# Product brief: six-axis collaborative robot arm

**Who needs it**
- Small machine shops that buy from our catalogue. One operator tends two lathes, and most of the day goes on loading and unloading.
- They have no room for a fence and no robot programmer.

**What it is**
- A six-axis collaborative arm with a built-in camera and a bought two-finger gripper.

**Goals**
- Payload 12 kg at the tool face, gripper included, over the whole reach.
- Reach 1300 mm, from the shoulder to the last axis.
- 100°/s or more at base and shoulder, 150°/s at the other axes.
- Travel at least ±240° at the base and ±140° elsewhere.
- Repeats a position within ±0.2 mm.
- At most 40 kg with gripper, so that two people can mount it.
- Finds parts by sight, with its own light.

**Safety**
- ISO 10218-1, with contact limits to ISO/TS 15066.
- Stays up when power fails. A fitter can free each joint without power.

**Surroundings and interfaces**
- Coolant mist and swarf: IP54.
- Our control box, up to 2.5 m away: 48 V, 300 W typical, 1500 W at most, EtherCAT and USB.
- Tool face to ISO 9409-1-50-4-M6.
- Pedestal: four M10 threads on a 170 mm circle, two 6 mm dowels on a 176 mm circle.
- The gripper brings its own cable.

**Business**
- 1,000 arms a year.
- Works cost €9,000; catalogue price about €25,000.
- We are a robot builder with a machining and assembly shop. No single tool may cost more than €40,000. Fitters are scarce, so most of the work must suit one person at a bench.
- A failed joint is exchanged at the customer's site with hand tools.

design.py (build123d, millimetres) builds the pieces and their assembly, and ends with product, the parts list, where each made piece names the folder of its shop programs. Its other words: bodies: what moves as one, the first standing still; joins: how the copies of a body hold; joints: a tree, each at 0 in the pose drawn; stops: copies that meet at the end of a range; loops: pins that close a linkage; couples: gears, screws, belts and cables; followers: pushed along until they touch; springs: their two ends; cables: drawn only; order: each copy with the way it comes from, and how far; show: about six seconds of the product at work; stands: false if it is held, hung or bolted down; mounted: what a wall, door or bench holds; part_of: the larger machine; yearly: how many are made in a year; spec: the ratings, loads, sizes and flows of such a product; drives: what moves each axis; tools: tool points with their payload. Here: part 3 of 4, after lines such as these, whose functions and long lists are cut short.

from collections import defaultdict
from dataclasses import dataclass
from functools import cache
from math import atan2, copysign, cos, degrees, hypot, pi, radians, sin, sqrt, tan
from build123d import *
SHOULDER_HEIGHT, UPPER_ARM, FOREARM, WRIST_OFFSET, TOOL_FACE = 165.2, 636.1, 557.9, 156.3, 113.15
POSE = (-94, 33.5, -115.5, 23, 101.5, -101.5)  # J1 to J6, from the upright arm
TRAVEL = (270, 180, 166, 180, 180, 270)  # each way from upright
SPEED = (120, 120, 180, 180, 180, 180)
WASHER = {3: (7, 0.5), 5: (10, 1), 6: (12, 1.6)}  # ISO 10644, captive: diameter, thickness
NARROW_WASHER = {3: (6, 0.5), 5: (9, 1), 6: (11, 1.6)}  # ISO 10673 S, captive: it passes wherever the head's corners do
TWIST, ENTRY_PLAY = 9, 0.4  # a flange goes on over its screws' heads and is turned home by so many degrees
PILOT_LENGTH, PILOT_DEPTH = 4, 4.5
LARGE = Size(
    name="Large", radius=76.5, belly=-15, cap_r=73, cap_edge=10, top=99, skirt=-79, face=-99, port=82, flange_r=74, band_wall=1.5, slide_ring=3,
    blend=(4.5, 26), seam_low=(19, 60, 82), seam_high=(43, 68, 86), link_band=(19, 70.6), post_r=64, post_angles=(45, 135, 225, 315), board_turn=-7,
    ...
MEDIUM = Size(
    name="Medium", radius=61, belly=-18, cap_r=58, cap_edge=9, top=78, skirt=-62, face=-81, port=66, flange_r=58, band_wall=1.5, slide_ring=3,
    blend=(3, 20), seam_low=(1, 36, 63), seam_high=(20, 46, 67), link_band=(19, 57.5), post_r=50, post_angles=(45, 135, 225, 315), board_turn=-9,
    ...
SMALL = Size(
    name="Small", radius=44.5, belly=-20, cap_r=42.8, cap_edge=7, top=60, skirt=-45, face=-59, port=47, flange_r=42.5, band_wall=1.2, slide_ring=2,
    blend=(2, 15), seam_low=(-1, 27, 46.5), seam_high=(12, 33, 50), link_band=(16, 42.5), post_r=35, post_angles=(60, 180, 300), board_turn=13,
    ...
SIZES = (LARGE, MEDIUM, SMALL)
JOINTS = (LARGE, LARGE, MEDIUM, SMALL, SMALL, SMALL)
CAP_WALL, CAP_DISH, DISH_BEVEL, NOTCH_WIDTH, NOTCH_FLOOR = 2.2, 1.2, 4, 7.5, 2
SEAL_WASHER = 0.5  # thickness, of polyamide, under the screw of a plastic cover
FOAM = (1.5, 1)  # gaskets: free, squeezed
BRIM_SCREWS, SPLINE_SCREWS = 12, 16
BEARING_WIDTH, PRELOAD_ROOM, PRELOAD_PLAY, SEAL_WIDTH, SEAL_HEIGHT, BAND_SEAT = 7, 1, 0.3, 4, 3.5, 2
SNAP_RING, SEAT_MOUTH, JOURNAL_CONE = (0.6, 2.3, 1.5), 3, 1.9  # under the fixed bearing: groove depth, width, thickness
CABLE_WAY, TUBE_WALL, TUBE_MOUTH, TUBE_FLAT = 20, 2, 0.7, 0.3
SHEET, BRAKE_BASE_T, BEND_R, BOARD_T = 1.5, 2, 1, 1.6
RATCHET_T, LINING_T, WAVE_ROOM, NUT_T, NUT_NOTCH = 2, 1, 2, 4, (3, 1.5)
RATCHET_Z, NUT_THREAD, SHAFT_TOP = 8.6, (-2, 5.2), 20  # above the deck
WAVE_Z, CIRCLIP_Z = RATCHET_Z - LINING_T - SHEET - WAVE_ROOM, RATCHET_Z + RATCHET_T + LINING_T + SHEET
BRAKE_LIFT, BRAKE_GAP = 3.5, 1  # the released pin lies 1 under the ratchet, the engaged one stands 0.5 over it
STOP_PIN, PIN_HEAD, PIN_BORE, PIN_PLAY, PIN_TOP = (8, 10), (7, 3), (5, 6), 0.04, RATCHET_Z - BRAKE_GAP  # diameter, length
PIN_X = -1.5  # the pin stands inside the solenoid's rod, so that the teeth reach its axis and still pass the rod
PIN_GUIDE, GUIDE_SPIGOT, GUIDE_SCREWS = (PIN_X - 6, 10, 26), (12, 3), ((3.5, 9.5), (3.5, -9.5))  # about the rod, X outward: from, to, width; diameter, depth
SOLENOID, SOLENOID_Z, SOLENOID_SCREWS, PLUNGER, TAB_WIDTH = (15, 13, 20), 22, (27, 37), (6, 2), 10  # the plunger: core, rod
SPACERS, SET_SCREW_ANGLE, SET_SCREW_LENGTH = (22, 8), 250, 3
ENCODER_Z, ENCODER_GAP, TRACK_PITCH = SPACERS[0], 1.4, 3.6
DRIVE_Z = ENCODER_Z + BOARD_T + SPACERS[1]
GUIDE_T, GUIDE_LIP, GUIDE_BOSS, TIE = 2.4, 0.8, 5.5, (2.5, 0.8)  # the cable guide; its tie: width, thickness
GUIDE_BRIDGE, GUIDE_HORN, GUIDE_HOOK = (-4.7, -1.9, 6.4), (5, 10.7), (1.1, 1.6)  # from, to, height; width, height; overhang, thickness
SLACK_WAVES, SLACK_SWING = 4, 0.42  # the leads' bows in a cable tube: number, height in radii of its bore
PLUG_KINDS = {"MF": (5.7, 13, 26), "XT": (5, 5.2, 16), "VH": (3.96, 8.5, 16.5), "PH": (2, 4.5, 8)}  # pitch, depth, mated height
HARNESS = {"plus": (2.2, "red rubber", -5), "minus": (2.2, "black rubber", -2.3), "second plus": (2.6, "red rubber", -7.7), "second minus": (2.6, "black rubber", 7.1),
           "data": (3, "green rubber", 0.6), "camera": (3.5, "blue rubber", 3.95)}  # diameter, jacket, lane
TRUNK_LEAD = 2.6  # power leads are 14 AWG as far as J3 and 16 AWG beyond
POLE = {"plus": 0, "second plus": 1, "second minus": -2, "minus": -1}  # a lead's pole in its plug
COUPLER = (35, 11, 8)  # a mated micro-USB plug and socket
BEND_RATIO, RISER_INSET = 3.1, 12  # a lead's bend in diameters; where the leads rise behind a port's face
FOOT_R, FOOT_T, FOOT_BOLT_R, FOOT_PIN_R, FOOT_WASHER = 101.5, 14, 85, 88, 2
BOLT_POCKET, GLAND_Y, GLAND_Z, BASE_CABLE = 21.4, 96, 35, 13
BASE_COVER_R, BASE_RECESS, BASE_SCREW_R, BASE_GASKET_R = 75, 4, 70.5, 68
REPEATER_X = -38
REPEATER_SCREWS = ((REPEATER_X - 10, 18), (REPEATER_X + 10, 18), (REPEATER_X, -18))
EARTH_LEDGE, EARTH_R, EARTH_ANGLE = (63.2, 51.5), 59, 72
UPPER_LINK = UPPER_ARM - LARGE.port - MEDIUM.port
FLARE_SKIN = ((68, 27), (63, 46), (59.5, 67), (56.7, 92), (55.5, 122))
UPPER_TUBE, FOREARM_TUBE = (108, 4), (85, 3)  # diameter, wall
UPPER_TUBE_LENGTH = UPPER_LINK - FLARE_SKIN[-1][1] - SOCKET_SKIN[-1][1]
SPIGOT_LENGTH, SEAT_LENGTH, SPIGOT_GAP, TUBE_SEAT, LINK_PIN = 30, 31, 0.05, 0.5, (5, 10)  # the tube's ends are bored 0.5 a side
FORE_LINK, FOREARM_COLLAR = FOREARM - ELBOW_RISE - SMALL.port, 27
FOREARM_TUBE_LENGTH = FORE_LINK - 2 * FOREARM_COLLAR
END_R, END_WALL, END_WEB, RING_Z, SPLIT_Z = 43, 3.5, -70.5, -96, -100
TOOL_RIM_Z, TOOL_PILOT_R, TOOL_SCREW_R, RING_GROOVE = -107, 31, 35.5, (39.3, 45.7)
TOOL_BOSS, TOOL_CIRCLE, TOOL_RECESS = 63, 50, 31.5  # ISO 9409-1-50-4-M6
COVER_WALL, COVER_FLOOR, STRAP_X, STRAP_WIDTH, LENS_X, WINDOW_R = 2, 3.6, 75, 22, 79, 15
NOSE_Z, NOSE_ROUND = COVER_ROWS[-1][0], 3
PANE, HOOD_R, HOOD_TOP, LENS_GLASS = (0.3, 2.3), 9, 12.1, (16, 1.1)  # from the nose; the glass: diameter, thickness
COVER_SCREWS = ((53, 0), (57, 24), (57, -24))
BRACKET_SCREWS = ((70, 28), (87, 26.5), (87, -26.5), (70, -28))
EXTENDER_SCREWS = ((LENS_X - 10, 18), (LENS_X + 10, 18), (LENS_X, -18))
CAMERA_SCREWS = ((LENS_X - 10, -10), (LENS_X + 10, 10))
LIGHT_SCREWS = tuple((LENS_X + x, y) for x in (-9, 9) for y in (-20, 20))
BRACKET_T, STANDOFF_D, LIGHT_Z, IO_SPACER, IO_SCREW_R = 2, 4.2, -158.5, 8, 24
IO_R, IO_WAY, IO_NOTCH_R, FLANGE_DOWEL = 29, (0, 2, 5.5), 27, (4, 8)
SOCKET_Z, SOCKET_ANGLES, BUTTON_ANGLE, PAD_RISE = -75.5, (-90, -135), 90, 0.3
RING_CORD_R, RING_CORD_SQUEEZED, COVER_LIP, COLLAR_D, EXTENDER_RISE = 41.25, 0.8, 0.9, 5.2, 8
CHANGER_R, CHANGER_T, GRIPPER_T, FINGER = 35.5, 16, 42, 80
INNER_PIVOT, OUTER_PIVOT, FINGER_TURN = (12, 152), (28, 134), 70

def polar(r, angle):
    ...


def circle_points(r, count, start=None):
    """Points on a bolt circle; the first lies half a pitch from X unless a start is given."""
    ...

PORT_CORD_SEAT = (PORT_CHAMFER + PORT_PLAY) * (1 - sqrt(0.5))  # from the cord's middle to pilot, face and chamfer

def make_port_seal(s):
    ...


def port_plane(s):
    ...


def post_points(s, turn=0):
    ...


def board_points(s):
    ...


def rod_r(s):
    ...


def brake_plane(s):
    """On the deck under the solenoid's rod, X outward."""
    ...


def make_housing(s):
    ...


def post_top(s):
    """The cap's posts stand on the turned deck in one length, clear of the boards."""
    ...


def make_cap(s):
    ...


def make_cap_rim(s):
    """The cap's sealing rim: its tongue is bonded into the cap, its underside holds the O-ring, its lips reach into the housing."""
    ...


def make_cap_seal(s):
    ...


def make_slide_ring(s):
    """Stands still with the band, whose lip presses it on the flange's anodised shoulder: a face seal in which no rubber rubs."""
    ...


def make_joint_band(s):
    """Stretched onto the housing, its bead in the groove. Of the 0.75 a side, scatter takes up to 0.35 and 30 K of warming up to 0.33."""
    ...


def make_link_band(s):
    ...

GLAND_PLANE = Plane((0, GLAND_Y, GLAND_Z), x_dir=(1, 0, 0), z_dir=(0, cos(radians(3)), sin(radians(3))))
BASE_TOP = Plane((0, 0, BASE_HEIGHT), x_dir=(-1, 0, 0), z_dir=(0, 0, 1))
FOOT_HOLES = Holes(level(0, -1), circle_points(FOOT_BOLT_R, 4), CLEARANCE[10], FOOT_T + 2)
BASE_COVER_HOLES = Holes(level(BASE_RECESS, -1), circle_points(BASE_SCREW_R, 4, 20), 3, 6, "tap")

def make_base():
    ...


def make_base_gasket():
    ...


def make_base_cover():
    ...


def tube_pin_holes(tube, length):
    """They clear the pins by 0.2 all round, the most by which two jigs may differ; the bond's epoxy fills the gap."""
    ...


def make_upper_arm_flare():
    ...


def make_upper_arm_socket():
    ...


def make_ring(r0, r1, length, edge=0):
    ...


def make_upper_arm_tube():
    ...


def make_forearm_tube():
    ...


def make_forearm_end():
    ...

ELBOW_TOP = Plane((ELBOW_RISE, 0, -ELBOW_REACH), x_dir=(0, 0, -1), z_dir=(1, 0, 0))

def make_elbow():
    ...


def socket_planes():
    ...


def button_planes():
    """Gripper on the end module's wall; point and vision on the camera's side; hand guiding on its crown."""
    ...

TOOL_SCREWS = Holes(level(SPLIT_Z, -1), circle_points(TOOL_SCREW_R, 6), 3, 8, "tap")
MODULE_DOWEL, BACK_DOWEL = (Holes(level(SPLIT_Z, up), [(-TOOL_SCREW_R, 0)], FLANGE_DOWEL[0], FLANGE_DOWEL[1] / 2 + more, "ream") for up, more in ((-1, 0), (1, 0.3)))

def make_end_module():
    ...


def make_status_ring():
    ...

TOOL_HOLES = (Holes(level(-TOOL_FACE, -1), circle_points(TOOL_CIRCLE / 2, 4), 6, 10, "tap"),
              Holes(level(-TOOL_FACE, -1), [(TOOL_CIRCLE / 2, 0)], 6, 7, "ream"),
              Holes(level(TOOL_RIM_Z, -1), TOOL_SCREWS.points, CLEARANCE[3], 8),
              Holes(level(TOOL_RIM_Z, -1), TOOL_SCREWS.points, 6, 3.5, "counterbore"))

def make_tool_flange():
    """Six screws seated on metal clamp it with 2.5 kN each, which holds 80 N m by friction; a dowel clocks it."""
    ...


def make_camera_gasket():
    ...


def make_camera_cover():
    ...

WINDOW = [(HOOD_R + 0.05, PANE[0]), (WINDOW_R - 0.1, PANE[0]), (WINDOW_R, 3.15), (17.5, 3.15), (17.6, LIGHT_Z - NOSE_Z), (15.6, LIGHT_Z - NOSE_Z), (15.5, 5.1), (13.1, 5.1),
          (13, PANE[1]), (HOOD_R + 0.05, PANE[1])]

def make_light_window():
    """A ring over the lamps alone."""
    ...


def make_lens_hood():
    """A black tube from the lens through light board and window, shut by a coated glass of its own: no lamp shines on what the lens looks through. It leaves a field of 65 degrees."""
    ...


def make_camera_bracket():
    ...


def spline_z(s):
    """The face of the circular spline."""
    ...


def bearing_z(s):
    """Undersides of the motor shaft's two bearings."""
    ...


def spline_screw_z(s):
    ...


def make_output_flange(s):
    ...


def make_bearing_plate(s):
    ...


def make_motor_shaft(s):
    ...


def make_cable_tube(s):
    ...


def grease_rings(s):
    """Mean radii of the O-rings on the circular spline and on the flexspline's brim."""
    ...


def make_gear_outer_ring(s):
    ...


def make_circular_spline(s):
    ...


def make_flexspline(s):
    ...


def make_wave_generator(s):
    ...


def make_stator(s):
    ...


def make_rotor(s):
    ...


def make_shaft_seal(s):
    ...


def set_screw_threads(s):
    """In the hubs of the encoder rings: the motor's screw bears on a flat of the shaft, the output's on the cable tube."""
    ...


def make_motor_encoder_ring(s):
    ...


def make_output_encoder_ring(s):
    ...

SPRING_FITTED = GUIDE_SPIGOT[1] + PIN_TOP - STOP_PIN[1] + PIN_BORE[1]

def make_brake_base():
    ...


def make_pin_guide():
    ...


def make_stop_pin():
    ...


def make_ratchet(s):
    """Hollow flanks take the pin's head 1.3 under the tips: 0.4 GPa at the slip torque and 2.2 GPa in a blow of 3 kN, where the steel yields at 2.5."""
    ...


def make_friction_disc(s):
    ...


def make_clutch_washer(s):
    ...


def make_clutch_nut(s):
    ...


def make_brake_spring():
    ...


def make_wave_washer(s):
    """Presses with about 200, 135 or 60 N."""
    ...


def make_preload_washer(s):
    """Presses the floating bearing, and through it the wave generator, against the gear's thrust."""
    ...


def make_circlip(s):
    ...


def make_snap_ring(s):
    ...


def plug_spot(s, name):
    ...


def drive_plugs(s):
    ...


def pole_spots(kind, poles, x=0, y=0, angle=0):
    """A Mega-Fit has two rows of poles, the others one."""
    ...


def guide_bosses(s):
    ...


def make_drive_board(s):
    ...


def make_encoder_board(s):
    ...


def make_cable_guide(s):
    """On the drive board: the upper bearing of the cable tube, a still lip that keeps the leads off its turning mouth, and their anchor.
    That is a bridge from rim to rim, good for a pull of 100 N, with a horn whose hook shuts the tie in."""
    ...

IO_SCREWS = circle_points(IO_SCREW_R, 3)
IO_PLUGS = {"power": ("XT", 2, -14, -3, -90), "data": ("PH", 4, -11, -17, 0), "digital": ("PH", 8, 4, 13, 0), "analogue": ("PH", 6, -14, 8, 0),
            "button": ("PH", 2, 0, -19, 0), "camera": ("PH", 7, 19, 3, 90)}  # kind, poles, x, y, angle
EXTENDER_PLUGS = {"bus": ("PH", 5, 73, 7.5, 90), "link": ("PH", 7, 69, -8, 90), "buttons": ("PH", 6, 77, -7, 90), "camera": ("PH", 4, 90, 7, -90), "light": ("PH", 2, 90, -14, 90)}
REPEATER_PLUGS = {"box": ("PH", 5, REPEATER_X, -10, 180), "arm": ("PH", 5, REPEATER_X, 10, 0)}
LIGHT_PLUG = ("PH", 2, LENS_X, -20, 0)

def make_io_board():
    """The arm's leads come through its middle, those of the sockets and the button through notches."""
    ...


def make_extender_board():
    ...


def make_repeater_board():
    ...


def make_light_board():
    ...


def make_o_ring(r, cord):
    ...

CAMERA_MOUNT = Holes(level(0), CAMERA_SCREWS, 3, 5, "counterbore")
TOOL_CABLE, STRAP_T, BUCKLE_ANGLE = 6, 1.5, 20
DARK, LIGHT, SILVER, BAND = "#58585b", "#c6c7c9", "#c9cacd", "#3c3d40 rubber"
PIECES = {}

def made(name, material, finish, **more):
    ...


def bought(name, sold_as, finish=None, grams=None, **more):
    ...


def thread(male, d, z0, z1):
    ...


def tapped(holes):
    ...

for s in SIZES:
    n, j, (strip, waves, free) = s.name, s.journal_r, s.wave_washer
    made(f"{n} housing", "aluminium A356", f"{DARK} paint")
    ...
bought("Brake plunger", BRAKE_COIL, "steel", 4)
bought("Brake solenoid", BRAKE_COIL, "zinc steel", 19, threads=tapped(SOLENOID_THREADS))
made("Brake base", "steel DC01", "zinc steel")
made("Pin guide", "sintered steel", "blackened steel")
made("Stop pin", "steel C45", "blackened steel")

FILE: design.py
made("Brake spring", "spring steel", "steel")
made("Base", "aluminium A356", "#b4b6ba paint")
made("Base cover", "aluminium 5052-H32", "aluminium")
made("Upper arm flare", "aluminium A356", f"{DARK} paint")
made("Upper arm socket", "aluminium A356", f"{DARK} paint")
made("Upper arm tube", "aluminium 6061-T6", "#4b4949 paint")
made("Elbow", "aluminium A356", "#a2a3aa paint")
made("Forearm end", "aluminium 6061-T6", f"{DARK} paint")
made("Forearm tube", "aluminium 6061-T6", "#6f6e76 paint")
made("End module", "aluminium A356", f"{SILVER} paint")
made("Tool flange", "aluminium 7075-T6", "aluminium")
made("Status ring", "PC", "clear")
made("Light window", "PC", "clear")
made("Lens hood", "aluminium 6061-T6", "black anodised aluminium")
made("Camera cover", "PC-ABS", f"{SILVER} plastic")
made("Camera gasket", "foam", "black rubber")
made("Base gasket", "foam", "black rubber")
made("Camera bracket", "steel DC01", "zinc steel")
for name in ("IO board", "Extender board", "Light board", "Repeater board"):
    made(name, "FR4", "green plastic")
for size in ("M2x5", "M3x6", "M3x10", "M3x12", "M3x14", "M3x30", "M4x8", "M4x16", "M4x40", "M5x16", "M5x50", "M6x12"):
    bought(f"Screw {size}", f"ISO4762 {size}")
for d, length, _ in (s.bolt for s in SIZES):  # washers bridge the keyholes; the links are softer than the output flanges, so theirs are wider
    bought(f"Hex screw M{d}x{length}", f"hexagon screw M{d} x {length} with captive washer, ISO 10673 S, class 10.9", "zinc steel", material="bolt steel 23MnB4",
           threads=[thread(True, d, 0, NARROW_WASHER[d][1] - length)])
    bought(f"Link screw M{d}x{length}", f"hexagon screw M{d} x {length} with captive washer, ISO 10644, class 10.9", "zinc steel", material="bolt steel 23MnB4",
           threads=[thread(True, d, 0, WASHER[d][1] - length)])
for length in (*SPACERS, *(s.post_length for s in SIZES)):
    bought(f"Spacer {length}", f"hexagon spacer M3 x {length}, male and female", "brass", material="brass C360", threads=[thread(True, 3, 0, -6), thread(False, 3, length, length - 6)])
for kind, series, amps, grams, counts in (("MF", "Molex Mega-Fit", 23, 2, (2, 4)), ("XT", "Amass XT30", 15, 1, (2,)), ("VH", "JST VH", 10, 0.6, (3, 6)),
                                          ("PH", "JST PH", 2, 0.1, (2, 4, 5, 6, 7, 8))):
    for poles in counts:  # the soldered header and the lead's plug are one piece
        bought(f"Plug {kind}{poles}", f"{series} header with plug, {poles} poles, {amps} A a pole", "white plastic", poles * grams)
bought("Ring terminal", "ring terminal M4, 2.5 mm2", "zinc steel", 1, material="copper")
bought("Foot screw", "socket screw M10 of the pedestal, class 12.9", "blackened steel", hosted=True,
       threads=[thread(True, 10, 0, -FOOT_T - FOOT_WASHER)])
bought("Foot washer", "ISO7089 M10")
bought("Window O-ring", "ORING 30x1.5")
bought("Board link", "stacking connector 2 x 4 poles, 2 mm pitch, 8 high", "black plastic", 0.5)  # a header on the encoder board, a socket on the drive board
bought("Camera coupler", "shielded micro-USB plug and in-line socket, moulded on, taped together", "black plastic", 5)  # both halves are one piece
bought("Status O-ring", f"ORING {2 * RING_CORD_R - 1:g}x1")
bought("Set screw", f"ISO4026 M2x{SET_SCREW_LENGTH}")
bought("Standoff", f"STANDOFF M3x{BRACKET_T + EXTENDER_RISE}")
bought("Cap screw", "ISO7380 M3x6")
bought("Sealing washer", f"sealing washer PA6 3 x 5.7 x {SEAL_WASHER}", "black plastic", material="PA6")
bought("Tapping screw", "TAPPING 2.2x6.5")
for name in ("Upper arm tube", "Forearm tube"):  # flush, and touched up with the tube's paint
    bought(f"{name} pin", "ISO2338 5x10", PIECES[name]["finish"])
bought("Flange dowel", "ISO2338 4x8")
bought("Tool dowel", "ISO2338 6x12")
for name, (width, length) in (("Key", LARGE.key), ("Small key", SMALL.key)):
    bought(name, f"parallel key DIN 6885 A {width} x {width} x {length}", "steel", material="steel C45")
for name, length in (("Large cable tie", 150), ("Cable tie", 120)):
    bought(name, f"cable tie {length} x {TIE[0]}", "black plastic", material="PA6", flexible=True)
bought("Cable gland", "cable gland M20 x 1.5", "black plastic", 14, threads=[thread(True, 20, 0, -10)])
bought("Button", "sealed push button M12, 24 V 0.1 A", "stainless steel", 6, threads=[thread(True, 12, 0, -10)])
bought("Tool socket", "panel socket M8, 30 V 1.5 A", "chrome", 5, threads=[thread(True, 8, 0, -10), thread(True, 8, 1, 4)])
bought("Socket cap", "dust cap M8", "black plastic", 0.5, threads=[thread(False, 8, 1, 4.5)])
bought("Camera", "colour camera, 5 megapixels, autofocus lens, USB 5 V 2 W", "black paint", 70, threads=tapped(CAMERA_MOUNT))
bought("Lens glass", f"optical window {LENS_GLASS[0]} x {LENS_GLASS[1]}, anti-reflection coated on both faces", "clear", 0.6, material="glass")
GRIPPER = "OnRobot RG6 electric gripper 24 V, motor with lead screw gearbox"
bought("Quick changer", "OnRobot quick changer, robot side, with locking clip", "aluminium", 130)
bought("Gripper body", GRIPPER, "#c3c3cc paint", 990)
bought("Left finger", GRIPPER, "black plastic", 65)
bought("Right finger", GRIPPER, "black plastic", 65)
bought("Finger tie", GRIPPER, "#45464a paint", 25)
bought("Fingertip", GRIPPER, "black plastic", 40)
for name, length in (("Forearm strap", 320), ("Upper arm strap", 400), ("Elbow strap", 420)):
    bought(name, f"hook-and-loop strap 20 x {length}", "black fabric", 6, material="fabric")

# ================================================================ layout: where each copy sits, what holds it, when it goes in
PLACES, BODIES = defaultdict(list), defaultdict(list)
JOINS, MOTIONS, COUPLES, FOLLOWERS, STOPS, SPRINGS, LOOPS, DRIVES, CABLES, ORDER = ([] for _ in range(10))
UP, DOWN, FLIP = (0, 0, 1), (0, 0, -1), Rot(180, 0, 0)


def point(frame, *at):
    return [round(v, 4) for v in (frame * Pos(*at)).position]

def way(frame, direction):
    return [round(v, 6) for v in (frame * Pos(*direction)).position - frame.position]


def put(piece, body, *places):
    """Sets copies of a piece on a body, and gives their names."""
    names = [f"{piece}-{len(PLACES[piece]) + k + 1}" for k in range(len(places))]
    PLACES[piece] += places
    BODIES[body] += names
    return names


def pattern(frame, points, z, turn=Location()):
    return [frame * Pos(x, y, z) * Rot(0, 0, degrees(atan2(y, x))) * turn for x, y in points]


def join(names, other, how):
    JOINS.extend([name, other[0], how] for name in names)
    return names


def step(names, frame, direction=UP, travel=200):
    return {"put": names, "from": way(frame, direction), "travel": travel}


def group(name, first, *steps):
    ORDER.append({"group": name, "steps": [{"put": first}, *steps]})
    return ["@" + name]


def on_port(s):
    """From a module's frame to its port's."""
    return port_plane(s).location


def mount(unit, s, screw, body, port, direction):
    """Key and screws go into the bare port, the screws by a straight driver to 0.7 short of home. The flange passes over their heads onto its pilot,
    and is turned until its slot meets the key; an open torque spanner then draws them into their seats through the seam. Friction then holds 1150, 540 or 145 N m.
    A unit that comes from below brings the port."""
    (d, length, count), washer = s.bolt, WASHER if screw == "Link" else NARROW_WASHER
    screws = put(f"{screw} screw M{d}x{length}", body, *pattern(port, circle_points(s.bolt_r, count), s.flange_t - washer[d][1]))
    fittings = [step(put("Small key" if s is SMALL else "Key", body, port * Pos(s.bolt_r, 0)), port, UP, 20), step(screws, port, UP, 30)]
    if direction == DOWN:
        unit, fittings = group(f"{unit[0].lstrip('@')} with screws", unit, *fittings), []
    return [*fittings, step(put(f"{s.name} port O-ring", body, port * Pos(0, 0, -PORT_CORD_SEAT)), port, direction, 20),
            {**step(unit, port, direction, 30), "turn": {"at": point(port, 0, 0, 0), "axis": way(port, direction), "angle": -TWIST}}]


def sealed_screws(piece, body, places, frame, direction, travel):
    """A cover's screws, each on a sealing washer."""
    return [step(put(name, body, *[place * Pos(0, 0, z) for place in places]), frame, direction, travel) for name, z in (("Sealing washer", 0), (piece, SEAL_WASHER))]


def plugged_board(piece, body, at, plugs):
    bare = put(piece, body, at)
    return group(piece, bare, step([plug(body, bare, at, *spot)[0] for spot in plugs], at))


def plug(body, board, frame, kind, poles, x, y, angle=0):
    return join(put(f"Plug {kind}{poles}", body, frame * Pos(x, y, BOARD_T) * Rot(0, 0, angle)), board, "solder")


# Frames along the chain. HOUSINGS and OUTPUTS are each module's frame as its housing and as its output flange stand.
LINKS = ("base", "shoulder", "upper arm", "forearm", "wrist 1", "wrist 2", "hand")
OUT_1 = BASE_TOP.location * Pos(0, 0, -LARGE.face)
JOINT_1 = OUT_1 * Rot(0, 0, POSE[0])
OUT_2 = JOINT_1 * on_port(LARGE) * Pos(0, 0, -LARGE.face)
JOINT_2 = OUT_2 * Rot(0, 0, 180 + POSE[1])
UPPER_FOOT = JOINT_2 * on_port(LARGE)
UPPER_HEAD = UPPER_FOOT * Pos(0, 0, UPPER_LINK) * FLIP
JOINT_3 = UPPER_HEAD * on_port(MEDIUM).inverse()
OUT_3 = JOINT_3 * Rot(0, 0, 180 + POSE[2])
ELBOW = OUT_3 * Pos(0, 0, MEDIUM.face)
FORE_FOOT = ELBOW * ELBOW_TOP.location
FORE_HEAD = FORE_FOOT * Pos(0, 0, FORE_LINK) * Rot(0, 180, 0)
JOINT_4 = FORE_HEAD * on_port(SMALL).inverse()
OUT_4 = JOINT_4 * Rot(0, 0, 180 - POSE[3])
JOINT_5 = OUT_4 * Pos(0, 0, SMALL.face) * on_port(SMALL).inverse()
OUT_5 = JOINT_5 * Rot(0, 0, 180 - POSE[4])
JOINT_6 = OUT_5 * Pos(0, 0, SMALL.face) * on_port(SMALL).inverse()
HAND = JOINT_6 * Rot(0, 0, 180 - POSE[5])
TOOL = HAND * Pos(0, 0, -TOOL_FACE) * FLIP
HOUSINGS, OUTPUTS = (JOINT_1, JOINT_2, JOINT_3, JOINT_4, JOINT_5, JOINT_6), (OUT_1, OUT_2, OUT_3, OUT_4, OUT_5, HAND)


def sides(k):
    """The links that carry a module's housing and its output: J1 and J2 stand on their flanges."""
    return (LINKS[k + 1], LINKS[k]) if k < 2 else (LINKS[k], LINKS[k + 1])


def lay_encoder_ring(piece, body, at, hole):
    screw = at * hole.plane.location * Pos(*hole.points[0], -0.8)
    return [step(put(piece, body, at), at), step(put("Set screw", body, screw), screw, travel=15)]


def lay_clutch(k, rotor, spun):
    """The ratchet in its slip clutch on the motor shaft. Gives the steps that fit it."""
    s, name = JOINTS[k], f"J{k + 1} ratchet"
    n, at = s.name, spun * Pos(0, 0, s.deck)
    ratchet = put(f"{n} ratchet", name, HOUSINGS[k] * Pos(0, 0, s.deck + RATCHET_Z) * Rot(0, 0, s.brake_angle))
    washers = put(f"{n} clutch washer", rotor, at * Pos(0, 0, WAVE_Z + WAVE_ROOM), at * Pos(0, 0, CIRCLIP_Z - SHEET))
    discs = put(f"{n} friction disc", rotor, at * Pos(0, 0, RATCHET_Z - LINING_T), at * Pos(0, 0, RATCHET_Z + RATCHET_T))
    lower, upper = (group(f"lined {washer}", [washer], step(join([disc], [washer], "glue"), at, side, 20)) for washer, disc, side in zip(washers, discs, (UP, DOWN)))
    MOTIONS.append({"name": name, "type": "hinge", "on": rotor, "moves": name, "at": point(at, 0, 0, RATCHET_Z + RATCHET_T / 2), "axis": way(at, UP), "holds_by": discs[:1] + ratchet})
    return [step(names, at) for names in (put(f"{n} clutch nut", rotor, at * Pos(0, 0, WAVE_Z - NUT_T)), put(f"{n} wave washer", rotor, at * Pos(0, 0, WAVE_Z)),
                                          lower, ratchet, upper, put(f"{n} circlip", rotor, at * Pos(0, 0, CIRCLIP_Z)))]


def lay_brake(k):
    """The stop pin and its solenoid, drawn released. Gives the steps that go before the ratchet and those that follow it."""
    s, case, pin_body, plunger_body = JOINTS[k], sides(k)[0], f"J{k + 1} stop pin", f"J{k + 1} plunger"
    at, floor = HOUSINGS[k] * brake_plane(s).location, -GUIDE_SPIGOT[1]
    spring, pin = put("Brake spring", case, at * Pos(PIN_X, 0, floor)), put("Stop pin", pin_body, at * Pos(PIN_X, 0, PIN_TOP))
    solenoid, plunger = put("Brake solenoid", case, at), put("Brake plunger", plunger_body, at)
    release = group(f"J{k + 1} solenoid", put("Brake base", case, at * Pos(0, 0, PIN_TOP)), step(solenoid + plunger, at, (-1, 0, 0), 30),
                    step(put("Screw M2x5", case, *[at * Pos(SOLENOID[0] / 2 + BRAKE_BASE_T, 0, z) * Rot(0, 90, 0) for z in SOLENOID_SCREWS]), at, (1, 0, 0), 20))
    MOTIONS.extend({"name": body, "type": "slide", "on": case, "moves": body, "at": point(at, x, 0, z), "axis": way(at, UP), "range": [0, BRAKE_LIFT]}
                   for body, x, z in ((plunger_body, 0, SOLENOID_Z), (pin_body, PIN_X, PIN_TOP / 2)))
    FOLLOWERS.append({"joint": pin_body, "between": pin + plunger, "toward": 1})
    STOPS.extend({"joint": plunger_body, "at": end, "between": plunger + solenoid} for end in (0, BRAKE_LIFT))
    SPRINGS.append({"copy": spring[0], "from": [case, point(at, PIN_X, 0, floor)], "to": [pin_body, point(at, PIN_X, 0, floor + SPRING_FITTED)]})
    DRIVES.append({"joint": plunger_body, "by": solenoid + plunger, "rated": 1.7, "peak": 5, "speed": 200})
    return ([step(names, at) for names in (put("Pin guide", case, at), spring, pin)],
            [step(release, at), step(put("Screw M3x14", case, *pattern(at, GUIDE_SCREWS, PIN_TOP + BRAKE_BASE_T)), at)])


def lay_module(k):
    """One joint module, built up as a group."""
    s, name, at, out, (case, output) = JOINTS[k], f"J{k + 1}", HOUSINGS[k], OUTPUTS[k], sides(k)
    n, rotor, spun, (low, high), (d, long, short) = s.name, f"{name} rotor", at * Rot(0, 0, SET_SCREW_ANGLE), bearing_z(s), s.gear_screw
    housing, plate = put(f"{n} housing", case, at), put(f"{n} bearing plate", case, at)
    shaft, flange = put(f"{n} motor shaft", rotor, spun), put(f"{n} output flange", output, out)
    stator, magnets = join(put(f"{n} stator", case, at), housing, "glue"), join(put(f"{n} rotor", rotor, at), shaft, "glue")
    hat, spline, cam = put(f"{n} flexspline", case, at), put(f"{n} circular spline", output, out), put(f"{n} wave generator", rotor, spun)

    fixed, floating = (put(f"{n} bearing outer ring", body, at * Pos(0, 0, z)) + join(put(f"{n} bearing inner ring", rotor, at * Pos(0, 0, z)), shaft, "press")
                       for body, z in ((case, high), (output, low)))
    # The fixed bearing goes onto the shaft by its inner ring, and then slides into the plate; the seal follows over the journal's cone.
    spindle = group(f"{name} spindle", shaft, step(fixed, at), step(plate, at), step(put(f"{n} snap ring", case, at * Pos(0, 0, high - SNAP_RING[2])), at, DOWN),
                    step(join(put(f"{n} shaft seal", case, at * Pos(0, 0, s.seat - SEAL_WIDTH)), plate, "press"), at), step(magnets, at))
    outlet = group(f"{name} output", flange, step(join(put(f"{n} cable tube", output, spun), flange, "glue"), at),
                   step(put(f"{n} preload washer", output, at * Pos(0, 0, low - PRELOAD_ROOM)), at), step(put(f"{n} slide ring", case, at), at))
    encoder_at, drive_at = at * Pos(0, 0, s.deck + ENCODER_Z), at * Pos(0, 0, s.deck + DRIVE_Z)
    encoder, drive = put(f"{n} encoder board", case, encoder_at), put(f"{n} drive board", case, drive_at)
    link = join(put("Board link", case, encoder_at * Pos(*plug_spot(s, "encoder"), BOARD_T)), encoder, "solder")
    boards = (group(f"{name} encoder", encoder, step(link, at)),
              group(f"{name} drive", drive, step([plug(case, drive, drive_at, *spot)[0] for spot in drive_plugs(s).values()], at),
                    step(put(f"{n} cable guide", case, drive_at * Pos(0, 0, BOARD_T)), at), step(put("Tapping screw", case, *pattern(drive_at, guide_bosses(s), 0, FLIP)), at, DOWN)))
    posts = [step(put(piece, case, *pattern(at, board_points(s), s.deck + z)), at)
             for piece, z in ((f"Spacer {SPACERS[0]}", 0), (f"Spacer {SPACERS[1]}", ENCODER_Z + BOARD_T), ("Cap screw", DRIVE_Z + BOARD_T))]
    pin, solenoid = lay_brake(k)
    sense = 1 if k < 3 else -1  # the wrist's caps face against their axes
    MOTIONS.extend([
        {"name": name, "type": "hinge", "on": LINKS[k], "moves": LINKS[k + 1], "at": point(at, 0, 0, (s.ring + s.brim) / 2), "axis": way(at, (0, 0, sense)),
         "range": [-TRAVEL[k] - POSE[k], TRAVEL[k] - POSE[k]]},
        {"name": rotor, "type": "hinge", "on": case, "moves": rotor, "at": point(at, 0, 0, high), "axis": way(at, (0, 0, sense))}])
    COUPLES.append({"follows": rotor, "drive": name, "ratio": (s.ratio + 1) * (-1 if k < 2 else 1), "between": cam + (hat if k < 2 else spline), "unit": True})
    DRIVES.append({"joint": name, "by": stator + magnets, "rated": s.torque[0], "peak": s.torque[1], "speed": SPEED[k], "brake": True})
    return group(name, housing, step(stator, at, DOWN), step(spindle, at, DOWN),
                 step(put(f"{n} brim O-ring", case, at * Pos(0, 0, s.plate - 0.4)), at, DOWN),
                 step(put(f"{n} gear outer ring", case, at) + hat + spline + cam, at, DOWN),
                 step(put(f"Screw M{d}x{long}", case, *pattern(at, circle_points(s.outer_r, BRIM_SCREWS), s.ring, FLIP)), at, DOWN),
                 step(put(f"{n} spline O-ring", output, at * Pos(0, 0, spline_z(s) + 0.4)), at, DOWN), step(floating, at, DOWN), step(outlet, at, DOWN),
                 step(put(f"Screw M{d}x{short}", output, *pattern(out, circle_points(s.inner_r, SPLINE_SCREWS), spline_screw_z(s), FLIP)), at, DOWN),
                 *pin, *lay_clutch(k, rotor, spun), *lay_encoder_ring(f"{n} motor encoder ring", rotor, spun, set_screw_threads(s)[0]), *solenoid,
                 posts[0], step(boards[0], at),
                 *lay_encoder_ring(f"{n} output encoder ring", output, spun, set_screw_threads(s)[1]),
                 posts[1], step(boards[1], at), posts[2], step(put(f"Spacer {s.post_length}", case, *pattern(at, post_points(s), s.deck)), at))


def tie_top(s):
    """Above the horn the leads part for their plugs."""
    return s.deck + DRIVE_Z + BOARD_T + GUIDE_HORN[1]


def coupler_spot(s):
    """Beside the axis and above the data lead."""
    d, _, lane = HARNESS["camera"]
    return Vector(COUPLER[0] / 2 - BEND_RATIO * d, lane + 2 * BEND_RATIO * d, tie_top(s) + BEND_RATIO * d + COUPLER[2] / 2)


def close_module(k):
    """Band, cable tie, O-ring and cap; on J1 to J3 also the camera cable's coupler."""
    s, at, case = JOINTS[k], HOUSINGS[k], sides(k)[0]
    coupler = [] if s is SMALL else [step(put("Camera coupler", case, at * Pos(coupler_spot(s))), at, travel=90)]
    tie = put("Large cable tie" if s is LARGE else "Cable tie", case, at * Pos(0, 0, tie_top(s) - GUIDE_HOOK[1] - TIE[0] - 0.1))
    join(tie, [f"{s.name} cable guide-{JOINTS[:k + 1].count(s)}"], "tie")
    cap = put(f"{s.name} cap", case, at)
    lid = group(f"J{k + 1} cap", cap, step(join(put(f"{s.name} cap rim", case, at), cap, "glue"), at, DOWN), step(put(f"{s.name} cap O-ring", case, at), at, DOWN))
    return [{"put": put(f"{s.name} joint band", case, at), "in_place": "opened"}, {"put": tie, "in_place": "tied"}, *coupler, step(lid, at, travel=90),
            *sealed_screws("Cap screw", case, pattern(at, post_points(s), post_top(s) + NOTCH_FLOOR), at, UP, 25)]


def lay_link(body, tube, start, holes, *ends):
    """A tube with its two bonded and pinned ends: piece, size, frame. A fixture holds both ends by their key slots while the bond cures."""
    at = ends[0][2] * Pos(0, 0, start)
    middle, pins = put(tube, body, at), [at * hole.plane.location * Pos(0, 0, -LINK_PIN[1]) for hole in holes]
    spigots = [join(put(piece, body, frame), middle, "glue") for piece, _, frame in ends]
    return group(body, middle, *[step(spigot, frame, DOWN, 60) for spigot, (_, _, frame) in zip(spigots, ends)],
                 *[step(join(join(put(f"{tube} pin", body, pin), spigots[k // 2], "press"), middle, "glue"), pin, travel=15) for k, pin in enumerate(pins)])


IO_AT, EXTENDER_AT, LIGHT_AT = HAND * Pos(0, 0, END_WEB - IO_SPACER) * FLIP, HAND * Pos(0, 0, SPLIT_Z + EXTENDER_RISE), HAND * Pos(0, 0, LIGHT_Z)


def lay_end_module():
    """Gives the open module, which goes onto J6 and is plugged from the tool's side, and the steps that then close it."""
    hand = lambda piece, *places: put(piece, "hand", *places)
    under = lambda names: step(names, HAND, DOWN, 90)
    screws = lambda piece, points, z: under(hand(piece, *pattern(HAND, points, z, FLIP)))
    cord = lambda z: under(hand("Status O-ring", HAND * Pos(0, 0, z)))
    body, bracket_at = hand("End module", HAND), HAND * Pos(0, 0, SPLIT_Z - BRACKET_T)
    bracket = hand("Camera bracket", bracket_at)
    eye = group("camera", bracket, under(join(hand("Standoff", *pattern(bracket_at, EXTENDER_SCREWS, 0)), bracket, "press")), under(hand("Camera", bracket_at)),
                step(hand("Screw M3x6", *pattern(HAND, CAMERA_SCREWS, SPLIT_Z)), HAND), step(plugged_board("Extender board", "hand", EXTENDER_AT, EXTENDER_PLUGS.values()), HAND),
                step(hand("Screw M3x6", *pattern(EXTENDER_AT, EXTENDER_SCREWS, BOARD_T)), HAND))
    nose = HAND * Pos(LENS_X, 0, NOSE_Z)
    window, hood = hand("Light window", nose), hand("Lens hood", nose)
    window = group("window", window, step(join(hood, window, "glue"), HAND), under(join(hand("Lens glass", nose * Pos(0, 0, PANE[0])), hood, "glue")))
    cover = group("camera cover", hand("Camera cover", HAND), step(hand("Window O-ring", nose * Pos(0, 0, (COVER_WALL + WINDOW[2][1]) / 2)), HAND), step(window, HAND),
                  step(plugged_board("Light board", "hand", LIGHT_AT, [LIGHT_PLUG]), HAND), step(hand("Tapping screw", *pattern(LIGHT_AT, LIGHT_SCREWS, BOARD_T)), HAND),
                  step(hand("Camera gasket", HAND * Pos(0, 0, SPLIT_Z - FOAM[1])), HAND))
    fittings = [("Button", plane) for plane in button_planes()] + [(piece, plane) for piece in ("Tool socket", "Socket cap") for plane in socket_planes()]
    module = group("end module", body, *[step(hand(piece, HAND * plane.location), HAND * plane.location, travel=25) for piece, plane in fittings],
                   under(join(hand("Flange dowel", HAND * Pos(*BACK_DOWEL.points[0], SPLIT_Z - FLANGE_DOWEL[1] / 2)), body, "press")),
                   screws(f"Spacer {IO_SPACER}", IO_SCREWS, END_WEB), under(plugged_board("IO board", "hand", IO_AT, IO_PLUGS.values())), screws("Screw M3x6", IO_SCREWS, END_WEB - IO_SPACER - BOARD_T))
    return module, [under(eye), screws("Screw M3x6", BRACKET_SCREWS, SPLIT_Z - BRACKET_T), under(cover),
                    *sealed_screws("Screw M3x10", "hand", pattern(HAND, COVER_SCREWS, SPLIT_Z - COVER_FLOOR, FLIP), HAND, DOWN, 90),
                    cord(RING_Z - RING_CORD_SQUEEZED / 2), under(hand("Status ring", HAND)), cord(SPLIT_Z + RING_CORD_SQUEEZED / 2),
                    under(hand("Tool flange", HAND)), screws("Screw M3x10", TOOL_SCREWS.points, TOOL_RIM_Z + TOOL_HOLES[3].depth)]


def lay_gripper():
    changer = put("Quick changer", "hand", TOOL)
    parts = join(put("Gripper body", "hand", TOOL), changer, "clamp")  # hooked under the changer's rod and held by its sprung latch
    for side, at in (("left", TOOL), ("right", TOOL * Rot(0, 0, 180))):
        axis, knuckle = way(at, (-1, 0, 0)), (0, INNER_PIVOT[0], INNER_PIVOT[1] + FINGER)
        for piece, name, on, pivot in ((f"{side.title()} finger", f"{side} finger", "hand", (0, *INNER_PIVOT)), ("Finger tie", f"{side} finger tie", "hand", (0, *OUTER_PIVOT)),
                                       ("Fingertip", f"{side} fingertip", f"{side} finger", knuckle)):
            parts += put(piece, name, at * Pos(*pivot))
            MOTIONS.append({"name": name, "type": "hinge", "on": on, "moves": name, "at": point(at, *pivot), "axis": axis, **({"range": [0, FINGER_TURN]} if name == "left finger" else {})})
        LOOPS.append({"between": [f"{side} finger tie", f"{side} fingertip"], "at": point(at, 0, OUTER_PIVOT[0], OUTER_PIVOT[1] + FINGER), "axis": axis})
    COUPLES.append({"follows": "right finger", "drive": "left finger", "ratio": 1, "between": ["Right finger-1", "Left finger-1"]})
    DRIVES.append({"joint": "left finger", "by": ["Gripper body-1", "Left finger-1"], "rated": 10, "peak": 19, "speed": 60, "brake": True})
    return [step(put("Tool dowel", "hand", TOOL * Pos(TOOL_CIRCLE / 2, 0, -7)), TOOL, travel=80), step(changer, TOOL, travel=80),
            step(put("Screw M6x12", "hand", *pattern(TOOL, TOOL_HOLES[0].points, 4)), TOOL, travel=80), step(parts, TOOL, travel=80)]


# Straps for the gripper's cable, from the wrist back: piece, link, radius, what it is wound on, place.
STRAPS = (("Forearm strap", "forearm", FOREARM_TUBE[0] / 2, "Forearm tube-1", FORE_FOOT * Pos(0, 0, 362) * Rot(0, 0, -70)),
          ("Forearm strap", "forearm", FOREARM_TUBE[0] / 2, "Forearm tube-1", FORE_FOOT * Pos(0, 0, 104) * Rot(0, 0, -30)),
          ("Elbow strap", "upper arm", 57, "Upper arm socket-1", UPPER_FOOT * Pos(0, 0, UPPER_LINK - 48) * Rot(0, 0, 80) * FLIP),
          ("Upper arm strap", "upper arm", UPPER_TUBE[0] / 2, "Upper arm tube-1", UPPER_FOOT * Pos(0, 0, 133) * Rot(0, 0, 50) * FLIP))
STRAP_R = {piece: r for piece, _, r, _, _ in STRAPS}

WORLD = Location()
STEPS = [{"put": put("Base", "base", WORLD)}, step(put("Cable gland", "base", GLAND_PLANE.location), GLAND_PLANE.location, travel=30)]
MODULES = [lay_module(k) for k in range(6)]
UPPER_ENDS = (("Upper arm flare", LARGE, UPPER_FOOT), ("Upper arm socket", MEDIUM, UPPER_HEAD))
FORE_ENDS = (("Forearm end", SMALL, FORE_FOOT), ("Forearm end", SMALL, FORE_HEAD))
upper_arm = lay_link("upper arm", "Upper arm tube", FLARE_SKIN[-1][1], tube_pin_holes(UPPER_TUBE, UPPER_TUBE_LENGTH), *UPPER_ENDS)
forearm = lay_link("forearm", "Forearm tube", FOREARM_COLLAR, tube_pin_holes(FOREARM_TUBE, FOREARM_TUBE_LENGTH), *FORE_ENDS)
end_module, closing = lay_end_module()
for seam in ((MODULES[0], LARGE, "Hex", "base", BASE_TOP.location, UP), (MODULES[1], LARGE, "Hex", "shoulder", JOINT_1 * on_port(LARGE), UP),
             (upper_arm, LARGE, "Link", "upper arm", UPPER_FOOT, UP), (MODULES[2], MEDIUM, "Link", "upper arm", UPPER_HEAD, DOWN),
             (put("Elbow", "forearm", ELBOW), MEDIUM, "Hex", "forearm", ELBOW, DOWN), (forearm, SMALL, "Link", "forearm", FORE_FOOT, UP),
             (MODULES[3], SMALL, "Link", "forearm", FORE_HEAD, DOWN), (MODULES[4], SMALL, "Hex", "wrist 1", JOINT_5 * on_port(SMALL), DOWN),
             (MODULES[5], SMALL, "Hex", "wrist 2", JOINT_6 * on_port(SMALL), DOWN), (end_module, SMALL, "Hex", "hand", HAND * Pos(0, 0, SMALL.face), DOWN)):
    STEPS += mount(*seam)
STEPS += [{"put": put(f"{s.name} link band", body, frame), "in_place": "opened"} for body, ends in (("upper arm", UPPER_ENDS), ("forearm", FORE_ENDS)) for _, s, frame in ends]
STEPS += closing + [one for k in range(6) for one in close_module(k)]
EARTH_AT = Rot(0, 0, EARTH_ANGLE) * Pos(EARTH_R, 0, EARTH_LEDGE[1]) * FLIP
STEPS += [step(put(piece, "base", EARTH_AT * Pos(0, 0, z)), WORLD, DOWN, 60) for piece, z in (("Ring terminal", 0), ("Screw M4x8", 0.8))]
REPEATER_Z = BASE_RECESS - SHEET + BRACKET_T + EXTENDER_RISE
floor = put("Base cover", "base", Pos(0, 0, BASE_RECESS) * FLIP)
floor = group("base cover", floor, step(join(put("Standoff", "base", *pattern(WORLD, REPEATER_SCREWS, BASE_RECESS - SHEET)), floor, "press"), WORLD, DOWN, 20),
              step(plugged_board("Repeater board", "base", Pos(0, 0, REPEATER_Z), REPEATER_PLUGS.values()), WORLD),
              step(put("Screw M3x6", "base", *pattern(WORLD, REPEATER_SCREWS, REPEATER_Z + BOARD_T)), WORLD))
STEPS += [step(put("Base gasket", "base", Pos(0, 0, BASE_RECESS + FOAM[1] - FOAM[0])), WORLD, DOWN, 20), step(floor, WORLD, DOWN, 30),
          step(put("Cap screw", "base", *pattern(Pos(0, 0, BASE_RECESS) * FLIP, BASE_COVER_HOLES.points, SHEET)), WORLD, DOWN, 20),
          *[{"put": put(piece, "base", Pos(x, y, FOOT_T + z)), "path": [[0, 0, 30], [round(2 * x), round(2 * y), 0]]}
            for x, y in FOOT_HOLES.points for piece, z in (("Foot washer", 0), ("Foot screw", FOOT_WASHER))], *lay_gripper()]
STEPS += [{"put": join(put(piece, body, place), [on], "tie"), "in_place": "wound"} for piece, body, _, on, place in STRAPS]  # shut by their own hooks

def on(body, frame, *stations):
    return [[body, point(frame, *at), way(frame, direction)] for at, direction in stations]


def backward(run):
    return [[body, at, [-v for v in direction]] for body, at, direction in reversed(run)]


def cable(d, finish, *runs):
    CABLES.append({"d": d, "finish": finish, "through": [station for run in runs for station in run]})


def arch(a, b, d, rise=0):
    """Up from a, across, and down to b, in bends of a little over three diameters."""
    a, b = Vector(a), Vector(b)
    span, r = hypot(b.X - a.X, b.Y - a.Y), BEND_RATIO * d
    across, top = Vector(b.X - a.X, b.Y - a.Y, 0) / span, max(a.Z, b.Z) + rise
    high_a, high_b = Vector(a.X, a.Y, top), Vector(b.X, b.Y, top)
    crown = [high_a + across * r, high_b - across * r] if span > 2 * r + 2 else [(high_a + high_b) / 2]
    return [(a, UP), *[(high_a, UP)] * (top > a.Z + 1), *[(p + Vector(0, 0, r), across) for p in crown], *[(high_b, DOWN)] * (top > b.Z + 1), (b, DOWN)]


def plug_top(z, kind, poles, x, y, angle, lead=None):
    """Where a lead, given by its name or its pole, enters a plug on the board whose underside is at z."""
    pole = POLE.get(lead, lead)
    return *(pole_spots(kind, poles, x, y, angle)[pole] if isinstance(pole, int) else (x, y)), z + BOARD_T + PLUG_KINDS[kind][2]


def gauge(k, lead):
    """A lead's diameter on its way into that module."""
    return TRUNK_LEAD if lead in POLE and k < 3 else HARNESS[lead][0]


def drive_plug(s, name, lead=None):
    return plug_top(s.deck + DRIVE_Z, *drive_plugs(s)[name], lead)


def slack_run(k, y):
    """Up a cable tube in bows that hold 10, 7 or 3.7 mm of spare lead; the joint's whole twist takes up 4.6, 1 or 3."""
    s, at, (case, output) = JOINTS[k], HOUSINGS[k], sides(k)
    low, high, swing = s.face, tie_top(s) - GUIDE_HORN[1], SLACK_SWING * (s.tube_r - TUBE_WALL)
    twist, run = 0 if k in (0, 2) else (at.inverse() * OUTPUTS[k]).orientation.Z, []  # J1's and J3's leads turn in the room beyond the tube
    for wave in range(SLACK_WAVES + 1):
        share = max(0, wave - 0.3) / (SLACK_WAVES + 0.4)
        x, rate = (swing * (-1) ** wave, radians(twist) / (high - low)) if wave else (0, 0)
        run += on(output if share < 0.5 else case, at * Rot(0, 0, twist * (1 - share)), ((x, y, low + share * (high - low)), (rate * y, -rate * x, 1)))
    return run + on(case, at, ((0, y, high), UP))


def module_runs(k, lead):
    """A lead's two ways into a module, to its plugs: through the cable tube, where it twists, and through the port.
    The camera's meet at its coupler; through the wrist they are one length."""
    s, at, case, d, y = JOINTS[k], HOUSINGS[k], sides(k)[0], gauge(k, lead), HARNESS[lead][2]
    top, shaft = tie_top(s), s.port - RISER_INSET
    tube, riser = slack_run(k, y), min(shaft, s.post_r + 2)
    port = on(case, at, ((s.port, y, 0), (-1, 0, 0)), ((shaft, y, 12), UP))
    if lead == "camera" and s is SMALL:
        return tube + on(case, at, *arch((0, y, top), (riser, y, top), d)), port
    if lead == "camera":
        r, (x, lane, z), half = BEND_RATIO * d, coupler_spot(s), COUPLER[0] / 2
        return (tube + on(case, at, ((0, y, z - r), UP), ((-r, y, z), (-1, 0, 0)), ((-2 * r, y + r, z), (0, 1, 0)), ((x - half, lane, z), (1, 0, 0))),
                port + on(case, at, ((riser, y, z - r), UP), ((riser - 0.7 * r, y + 0.7 * r, z), (-0.7, 0.7, 0)), ((x + half, lane, z), (-1, 0, 0))))
    kind = "data" if lead == "data" else "power"
    return (tube + on(case, at, *arch((0, y, top), drive_plug(s, f"tube {kind}", lead), d)),
            port + on(case, at, *arch((riser, y, top), drive_plug(s, f"port {kind}", lead), d)))


def to_io_plug(x, y, name, d, lead=None):
    """A lead that passes the I/O board at x, y and turns back into its plug."""
    return on("hand", IO_AT, *arch((x, y, 2 * BOARD_T), plug_top(0, *IO_PLUGS[name], lead), d))


def extender_plug(name, lead=None):
    return plug_top(SPLIT_Z + EXTENDER_RISE, *EXTENDER_PLUGS[name], lead)


def service_loop(x, y, r, z0, z1):
    """One turn of slack in the camera's head, so that the extender board is plugged outside it."""
    return [((x + polar(r, 90 * (1 - k))[0], y - r + polar(r, 90 * (1 - k))[1], z0 + (z1 - z0) * k / 4), (*polar(1, -90 * k), 0)) for k in range(5)]


EAST, WEST, NORTH, SOUTH = (1, 0, 0), (-1, 0, 0), (0, 1, 0), (0, -1, 0)
for lead, (d, jacket, y) in HARNESS.items():
    tubes, ports = zip(*(module_runs(k, lead) for k in range(6)))
    core = (-y / 3, 4, -8) if "second" in lead else (-y, 0, -8)
    inlet, mouth = on("base", GLAND_PLANE.location, (core, DOWN)), on("base", WORLD, ((-y, 0, 56), UP))
    if lead == "camera":  # each length has a bight, so that the repeater is plugged with the base's cover off
        box, arm = (plug_top(REPEATER_Z, *spot) for spot in REPEATER_PLUGS.values())
        cable(d, jacket, inlet, on("base", WORLD, ((-y, 62, 33), SOUTH), ((-15, 20, 33), SOUTH), ((-15, -21, 33), SOUTH), ((-26.5, -32.5, 33), WEST), ((REPEATER_X, -21, 33), NORTH), (box, DOWN)))
        cable(d, jacket, on("base", WORLD, (arm, UP), ((*arm[:2], 33), UP), ((REPEATER_X, -1, 44), SOUTH), ((REPEATER_X, -12, 44), SOUTH), ((-21, -29, 44), EAST), ((-y, -12, 44), NORTH)), mouth, tubes[0])
    else:
        cable(gauge(0, lead), jacket, inlet, on("base", WORLD, ((-y, 26, 31), SOUTH)), mouth, tubes[0])
    cable(gauge(1, lead), jacket, backward(ports[0]), tubes[1][1:])
    if "second" in lead:  # the large joints have two pairs
        continue
    cable(gauge(2, lead), jacket, backward(ports[1]), ports[2])
    if lead == "camera":
        last = on("hand", HAND, ((0, y, SMALL.face - PILOT_LENGTH), DOWN), ((11, y, -74), EAST), ((44, 7, -74), EAST), *service_loop(63, 8, 11, -74, -70),
                  (extender_plug("bus"), DOWN))
    else:
        last = on("hand", HAND, ((0, y, SMALL.face), DOWN)) + to_io_plug(0, -y, "data" if lead == "data" else "power", d, lead)
    wrist = [backward(tubes[2]) + on("forearm", FORE_FOOT, ((0, y, -15), UP), ((0, y, 40), UP)) + ports[3],
             backward(tubes[3][1:]) + ports[4], backward(tubes[4][1:]) + ports[5], backward(tubes[5][1:]) + last]
    for runs in [wrist] if lead == "camera" else zip(wrist):
        cable(d, jacket, *runs)
cable(2.6, "#9acd32 rubber", on("base", GLAND_PLANE.location, ((0, -4, -8), DOWN)), on("base", WORLD, ((0, 60, 38), SOUTH), ((30, 24, 42), SOUTH), ((20, 14, 46), WEST), ((10, 24, 49), NORTH)),
      on("base", EARTH_AT, ((-13, 0, 2.3), EAST)))
for k, s in enumerate(JOINTS):
    coil = (*polar(rod_r(s) + 5.5, s.brake_angle), s.deck + SOLENOID_Z + SOLENOID[2])
    d, z = 1.5 if s is SMALL else 2, drive_plug(s, "motor")[2]
    for lane, (x, y) in enumerate(pole_spots(*drive_plugs(s)["motor"])):
        cable(d, "orange rubber", on(sides(k)[0], HOUSINGS[k], *arch((s.stator_r - 1, 2.2 * ((s.motor_poles - 1) / 2 - lane), s.stator[1]), (x, y, z), d, 4 if s is MEDIUM else 0)))
    cable(1.5, "yellow rubber", on(sides(k)[0], HOUSINGS[k], *arch(coil, drive_plug(s, "brake"), 1.5)))

# The crimped contacts of sockets and buttons pass their holes singly, and click into the plugs' shells inside.
for plane, angle, name in zip(socket_planes(), SOCKET_ANGLES, ("digital", "analogue")):
    cable(2, "grey rubber", on("hand", HAND * plane.location, ((0, 0, -10), DOWN)), to_io_plug(*polar(IO_NOTCH_R, -angle), name, 2))
for pole, (lead, side) in enumerate((("plus", -1), ("minus", 1))):
    jacket = HARNESS[lead][1]
    # Point, vision and hand guiding each have their own two poles: an input and its return.
    keys = [on("hand", HAND, *service_loop(80, 14 + side, 10, 1.2 * k - 78, 1.2 * k - 76), ((86, 8 + side, 1.2 * k - 76), SOUTH),
               (extender_plug("buttons", 2 * k + pole), DOWN)) for k in range(3)]
    for plane, end in zip(button_planes(), (to_io_plug(side, -IO_NOTCH_R, "button", 1, lead), *keys)):
        cable(1, jacket, on("hand", HAND * plane.location, ((0, side, -10), DOWN)), end)
    cable(1, jacket, on("hand", HAND, *arch(extender_plug("light", lead), (97.5, side - 12, -104), 1), ((90, side - 19, -124), (-0.6, 0, -0.8)), (plug_top(LIGHT_Z, *LIGHT_PLUG, lead), DOWN)))
cable(2, "grey rubber", backward(to_io_plug(IO_R + 3, -2, "camera", 2)[1:]),
      on("hand", HAND, ((IO_R + 10, 2, -81), EAST), *service_loop(64, 8, 10, -79, -76), (extender_plug("link"), DOWN)))
cable(0.4, "white rubber", on("hand", HAND, *arch(extender_plug("camera"), (97.5, 7, -104), 0.8), ((LENS_X + 14.5, 7, -108), (-1, 0, 0))))
cable(BASE_CABLE, "black rubber", on("base", GLAND_PLANE.location, ((0, 0, -8), UP), ((0, 0, 40), UP)), on("base", WORLD, ((20, 300, 8), (0.2, 1, 0))))


def under_strap(k):
    _, body, r, _, place = STRAPS[k]
    return on(body, place, *[((r + STRAP_T + TOOL_CABLE / 2, 0, z * (-1 if k < 2 else 1)), DOWN if k < 2 else UP) for z in (-11, 11)])


cable(TOOL_CABLE, "black rubber", on("hand", TOOL, ((0, -54, 9), (0, -1, 0)), ((0, -82, 50), (0, -0.3, 1))),
      on("forearm", FORE_HEAD, ((40, -235, -85), (-0.3, 0, 1)), ((0, -135, 15), (-0.1, 0.9, 0.35))), under_strap(0),
      on("forearm", FORE_FOOT, ((*polar(49, -50), 233), DOWN)), under_strap(1),
      on("forearm", ELBOW, ((55, 0, -98), (-1, 0, 0)), ((-16, 0, -84), (-0.8, 0, 0.6)), ((-64, -20, -10), (0, -0.4, 1))), under_strap(2), under_strap(3),
      on("shoulder", WORLD, ((125, 135, 190), (-0.2, 0, -1))), on("base", WORLD, ((105, 150, 60), (0, 0.3, -1)), ((80, 300, 4), (0, 1, 0))))


def copies(piece, shape):
    return [place * shape for place in PLACES[piece]]


if __name__ == "__main__":
    assembly = Compound(children=[
        *copies("Base", make_base()),  # Base
        *copies("Base cover", make_base_cover()),  # Base cover
        *copies("Upper arm flare", make_upper_arm_flare()),  # Upper arm flare
        *copies("Upper arm socket", make_upper_arm_socket()),  # Upper arm socket
        *copies("Upper arm tube", make_upper_arm_tube()),  # Upper arm tube
        *copies("Elbow", make_elbow()),  # Elbow
        *copies("Forearm end", make_forearm_end()),  # Forearm end
        *copies("Forearm tube", make_forearm_tube()),  # Forearm tube
        *copies("End module", make_end_module()),  # End module
        *copies("Tool flange", make_tool_flange()),  # Tool flange
        *copies("Status ring", make_status_ring()),  # Status ring
        *copies("Light window", make_light_window()),  # Light window
        *copies("Lens hood", make_lens_hood()),  # Lens hood
        *copies("Lens glass", make_ring(0, LENS_GLASS[0] / 2, LENS_GLASS[1])),  # Lens glass
        *copies("Camera cover", make_camera_cover()),  # Camera cover
        *copies("Camera bracket", make_camera_bracket()),  # Camera bracket
        *copies("IO board", make_io_board()),  # IO board
        *copies("Extender board", make_extender_board()),  # Extender board
        *copies("Light board", make_light_board()),  # Light board
        *copies("Repeater board", make_repeater_board()),  # Repeater board
        *copies("Brake base", make_brake_base()),  # Brake base
        *copies("Pin guide", make_pin_guide()),  # Pin guide
        *copies("Stop pin", make_stop_pin()),  # Stop pin
        *copies("Brake spring", make_brake_spring()),  # Brake spring
        *copies("Camera gasket", make_camera_gasket()),  # Camera gasket
        *copies("Base gasket", make_base_gasket()),  # Base gasket
        *copies("Large housing", make_housing(LARGE)),  # Large housing
        *copies("Large cap", make_cap(LARGE)),  # Large cap
        *copies("Large cap rim", make_cap_rim(LARGE)),  # Large cap rim
        *copies("Large joint band", make_joint_band(LARGE)),  # Large joint band
        *copies("Large link band", make_link_band(LARGE)),  # Large link band
        *copies("Large output flange", make_output_flange(LARGE)),  # Large output flange
        *copies("Large bearing plate", make_bearing_plate(LARGE)),  # Large bearing plate
        *copies("Large motor shaft", make_motor_shaft(LARGE)),  # Large motor shaft
        *copies("Large cable tube", make_cable_tube(LARGE)),  # Large cable tube
        *copies("Large cable guide", make_cable_guide(LARGE)),  # Large cable guide
        *copies("Large clutch nut", make_clutch_nut(LARGE)),  # Large clutch nut
        *copies("Large friction disc", make_friction_disc(LARGE)),  # Large friction disc
        *copies("Large clutch washer", make_clutch_washer(LARGE)),  # Large clutch washer
        *copies("Large ratchet", make_ratchet(LARGE)),  # Large ratchet
        *copies("Large slide ring", make_slide_ring(LARGE)),  # Large slide ring
        *copies("Large preload washer", make_preload_washer(LARGE)),  # Large preload washer
        *copies("Large drive board", make_drive_board(LARGE)),  # Large drive board
        *copies("Large encoder board", make_encoder_board(LARGE)),  # Large encoder board
        *copies("Large gear outer ring", make_gear_outer_ring(LARGE)),  # Large gear outer ring
        *copies("Large circular spline", make_circular_spline(LARGE)),  # Large circular spline
        *copies("Large flexspline", make_flexspline(LARGE)),  # Large flexspline
        *copies("Large wave generator", make_wave_generator(LARGE)),  # Large wave generator
        *copies("Large stator", make_stator(LARGE)),  # Large stator
        *copies("Large rotor", make_rotor(LARGE)),  # Large rotor
        *copies("Large shaft seal", make_shaft_seal(LARGE)),  # Large shaft seal
        *copies("Large circlip", make_circlip(LARGE)),  # Large circlip
        *copies("Large motor encoder ring", make_motor_encoder_ring(LARGE)),  # Large motor encoder ring
        *copies("Large output encoder ring", make_output_encoder_ring(LARGE)),  # Large output encoder ring
        *copies("Large snap ring", make_snap_ring(LARGE)),  # Large snap ring
        *copies("Large bearing inner ring", make_ring(LARGE.journal_r, LARGE.journal_r + 1.9, BEARING_WIDTH, 0.3)),  # Large bearing inner ring
        *copies("Large bearing outer ring", make_ring(LARGE.journal_r + 1.94, LARGE.bearing_r, BEARING_WIDTH, 0.3)),  # Large bearing outer ring
        *copies("Large spline O-ring", make_o_ring(grease_rings(LARGE)[0], 1)),  # Large spline O-ring
        *copies("Large brim O-ring", make_o_ring(grease_rings(LARGE)[1], 1)),  # Large brim O-ring
        *copies("Large cap O-ring", make_cap_seal(LARGE)),  # Large cap O-ring
        *copies("Large port O-ring", make_port_seal(LARGE)),  # Large port O-ring
        *copies("Large wave washer", make_wave_washer(LARGE)),  # Large wave washer
        *copies("Medium housing", make_housing(MEDIUM)),  # Medium housing
        *copies("Medium cap", make_cap(MEDIUM)),  # Medium cap
        *copies("Medium cap rim", make_cap_rim(MEDIUM)),  # Medium cap rim
        *copies("Medium joint band", make_joint_band(MEDIUM)),  # Medium joint band
        *copies("Medium link band", make_link_band(MEDIUM)),  # Medium link band
        *copies("Medium output flange", make_output_flange(MEDIUM)),  # Medium output flange
        *copies("Medium bearing plate", make_bearing_plate(MEDIUM)),  # Medium bearing plate
        *copies("Medium motor shaft", make_motor_shaft(MEDIUM)),  # Medium motor shaft
        *copies("Medium cable tube", make_cable_tube(MEDIUM)),  # Medium cable tube
        *copies("Medium cable guide", make_cable_guide(MEDIUM)),  # Medium cable guide
        *copies("Medium clutch nut", make_clutch_nut(MEDIUM)),  # Medium clutch nut
        *copies("Medium friction disc", make_friction_disc(MEDIUM)),  # Medium friction disc
        *copies("Medium clutch washer", make_clutch_washer(MEDIUM)),  # Medium clutch washer
        *copies("Medium ratchet", make_ratchet(MEDIUM)),  # Medium ratchet
        *copies("Medium slide ring", make_slide_ring(MEDIUM)),  # Medium slide ring
        *copies("Medium preload washer", make_preload_washer(MEDIUM)),  # Medium preload washer
        *copies("Medium drive board", make_drive_board(MEDIUM)),  # Medium drive board
        *copies("Medium encoder board", make_encoder_board(MEDIUM)),  # Medium encoder board
        *copies("Medium gear outer ring", make_gear_outer_ring(MEDIUM)),  # Medium gear outer ring
        *copies("Medium circular spline", make_circular_spline(MEDIUM)),  # Medium circular spline
        *copies("Medium flexspline", make_flexspline(MEDIUM)),  # Medium flexspline
        *copies("Medium wave generator", make_wave_generator(MEDIUM)),  # Medium wave generator
        *copies("Medium stator", make_stator(MEDIUM)),  # Medium stator
        *copies("Medium rotor", make_rotor(MEDIUM)),  # Medium rotor
        *copies("Medium shaft seal", make_shaft_seal(MEDIUM)),  # Medium shaft seal
        *copies("Medium circlip", make_circlip(MEDIUM)),  # Medium circlip
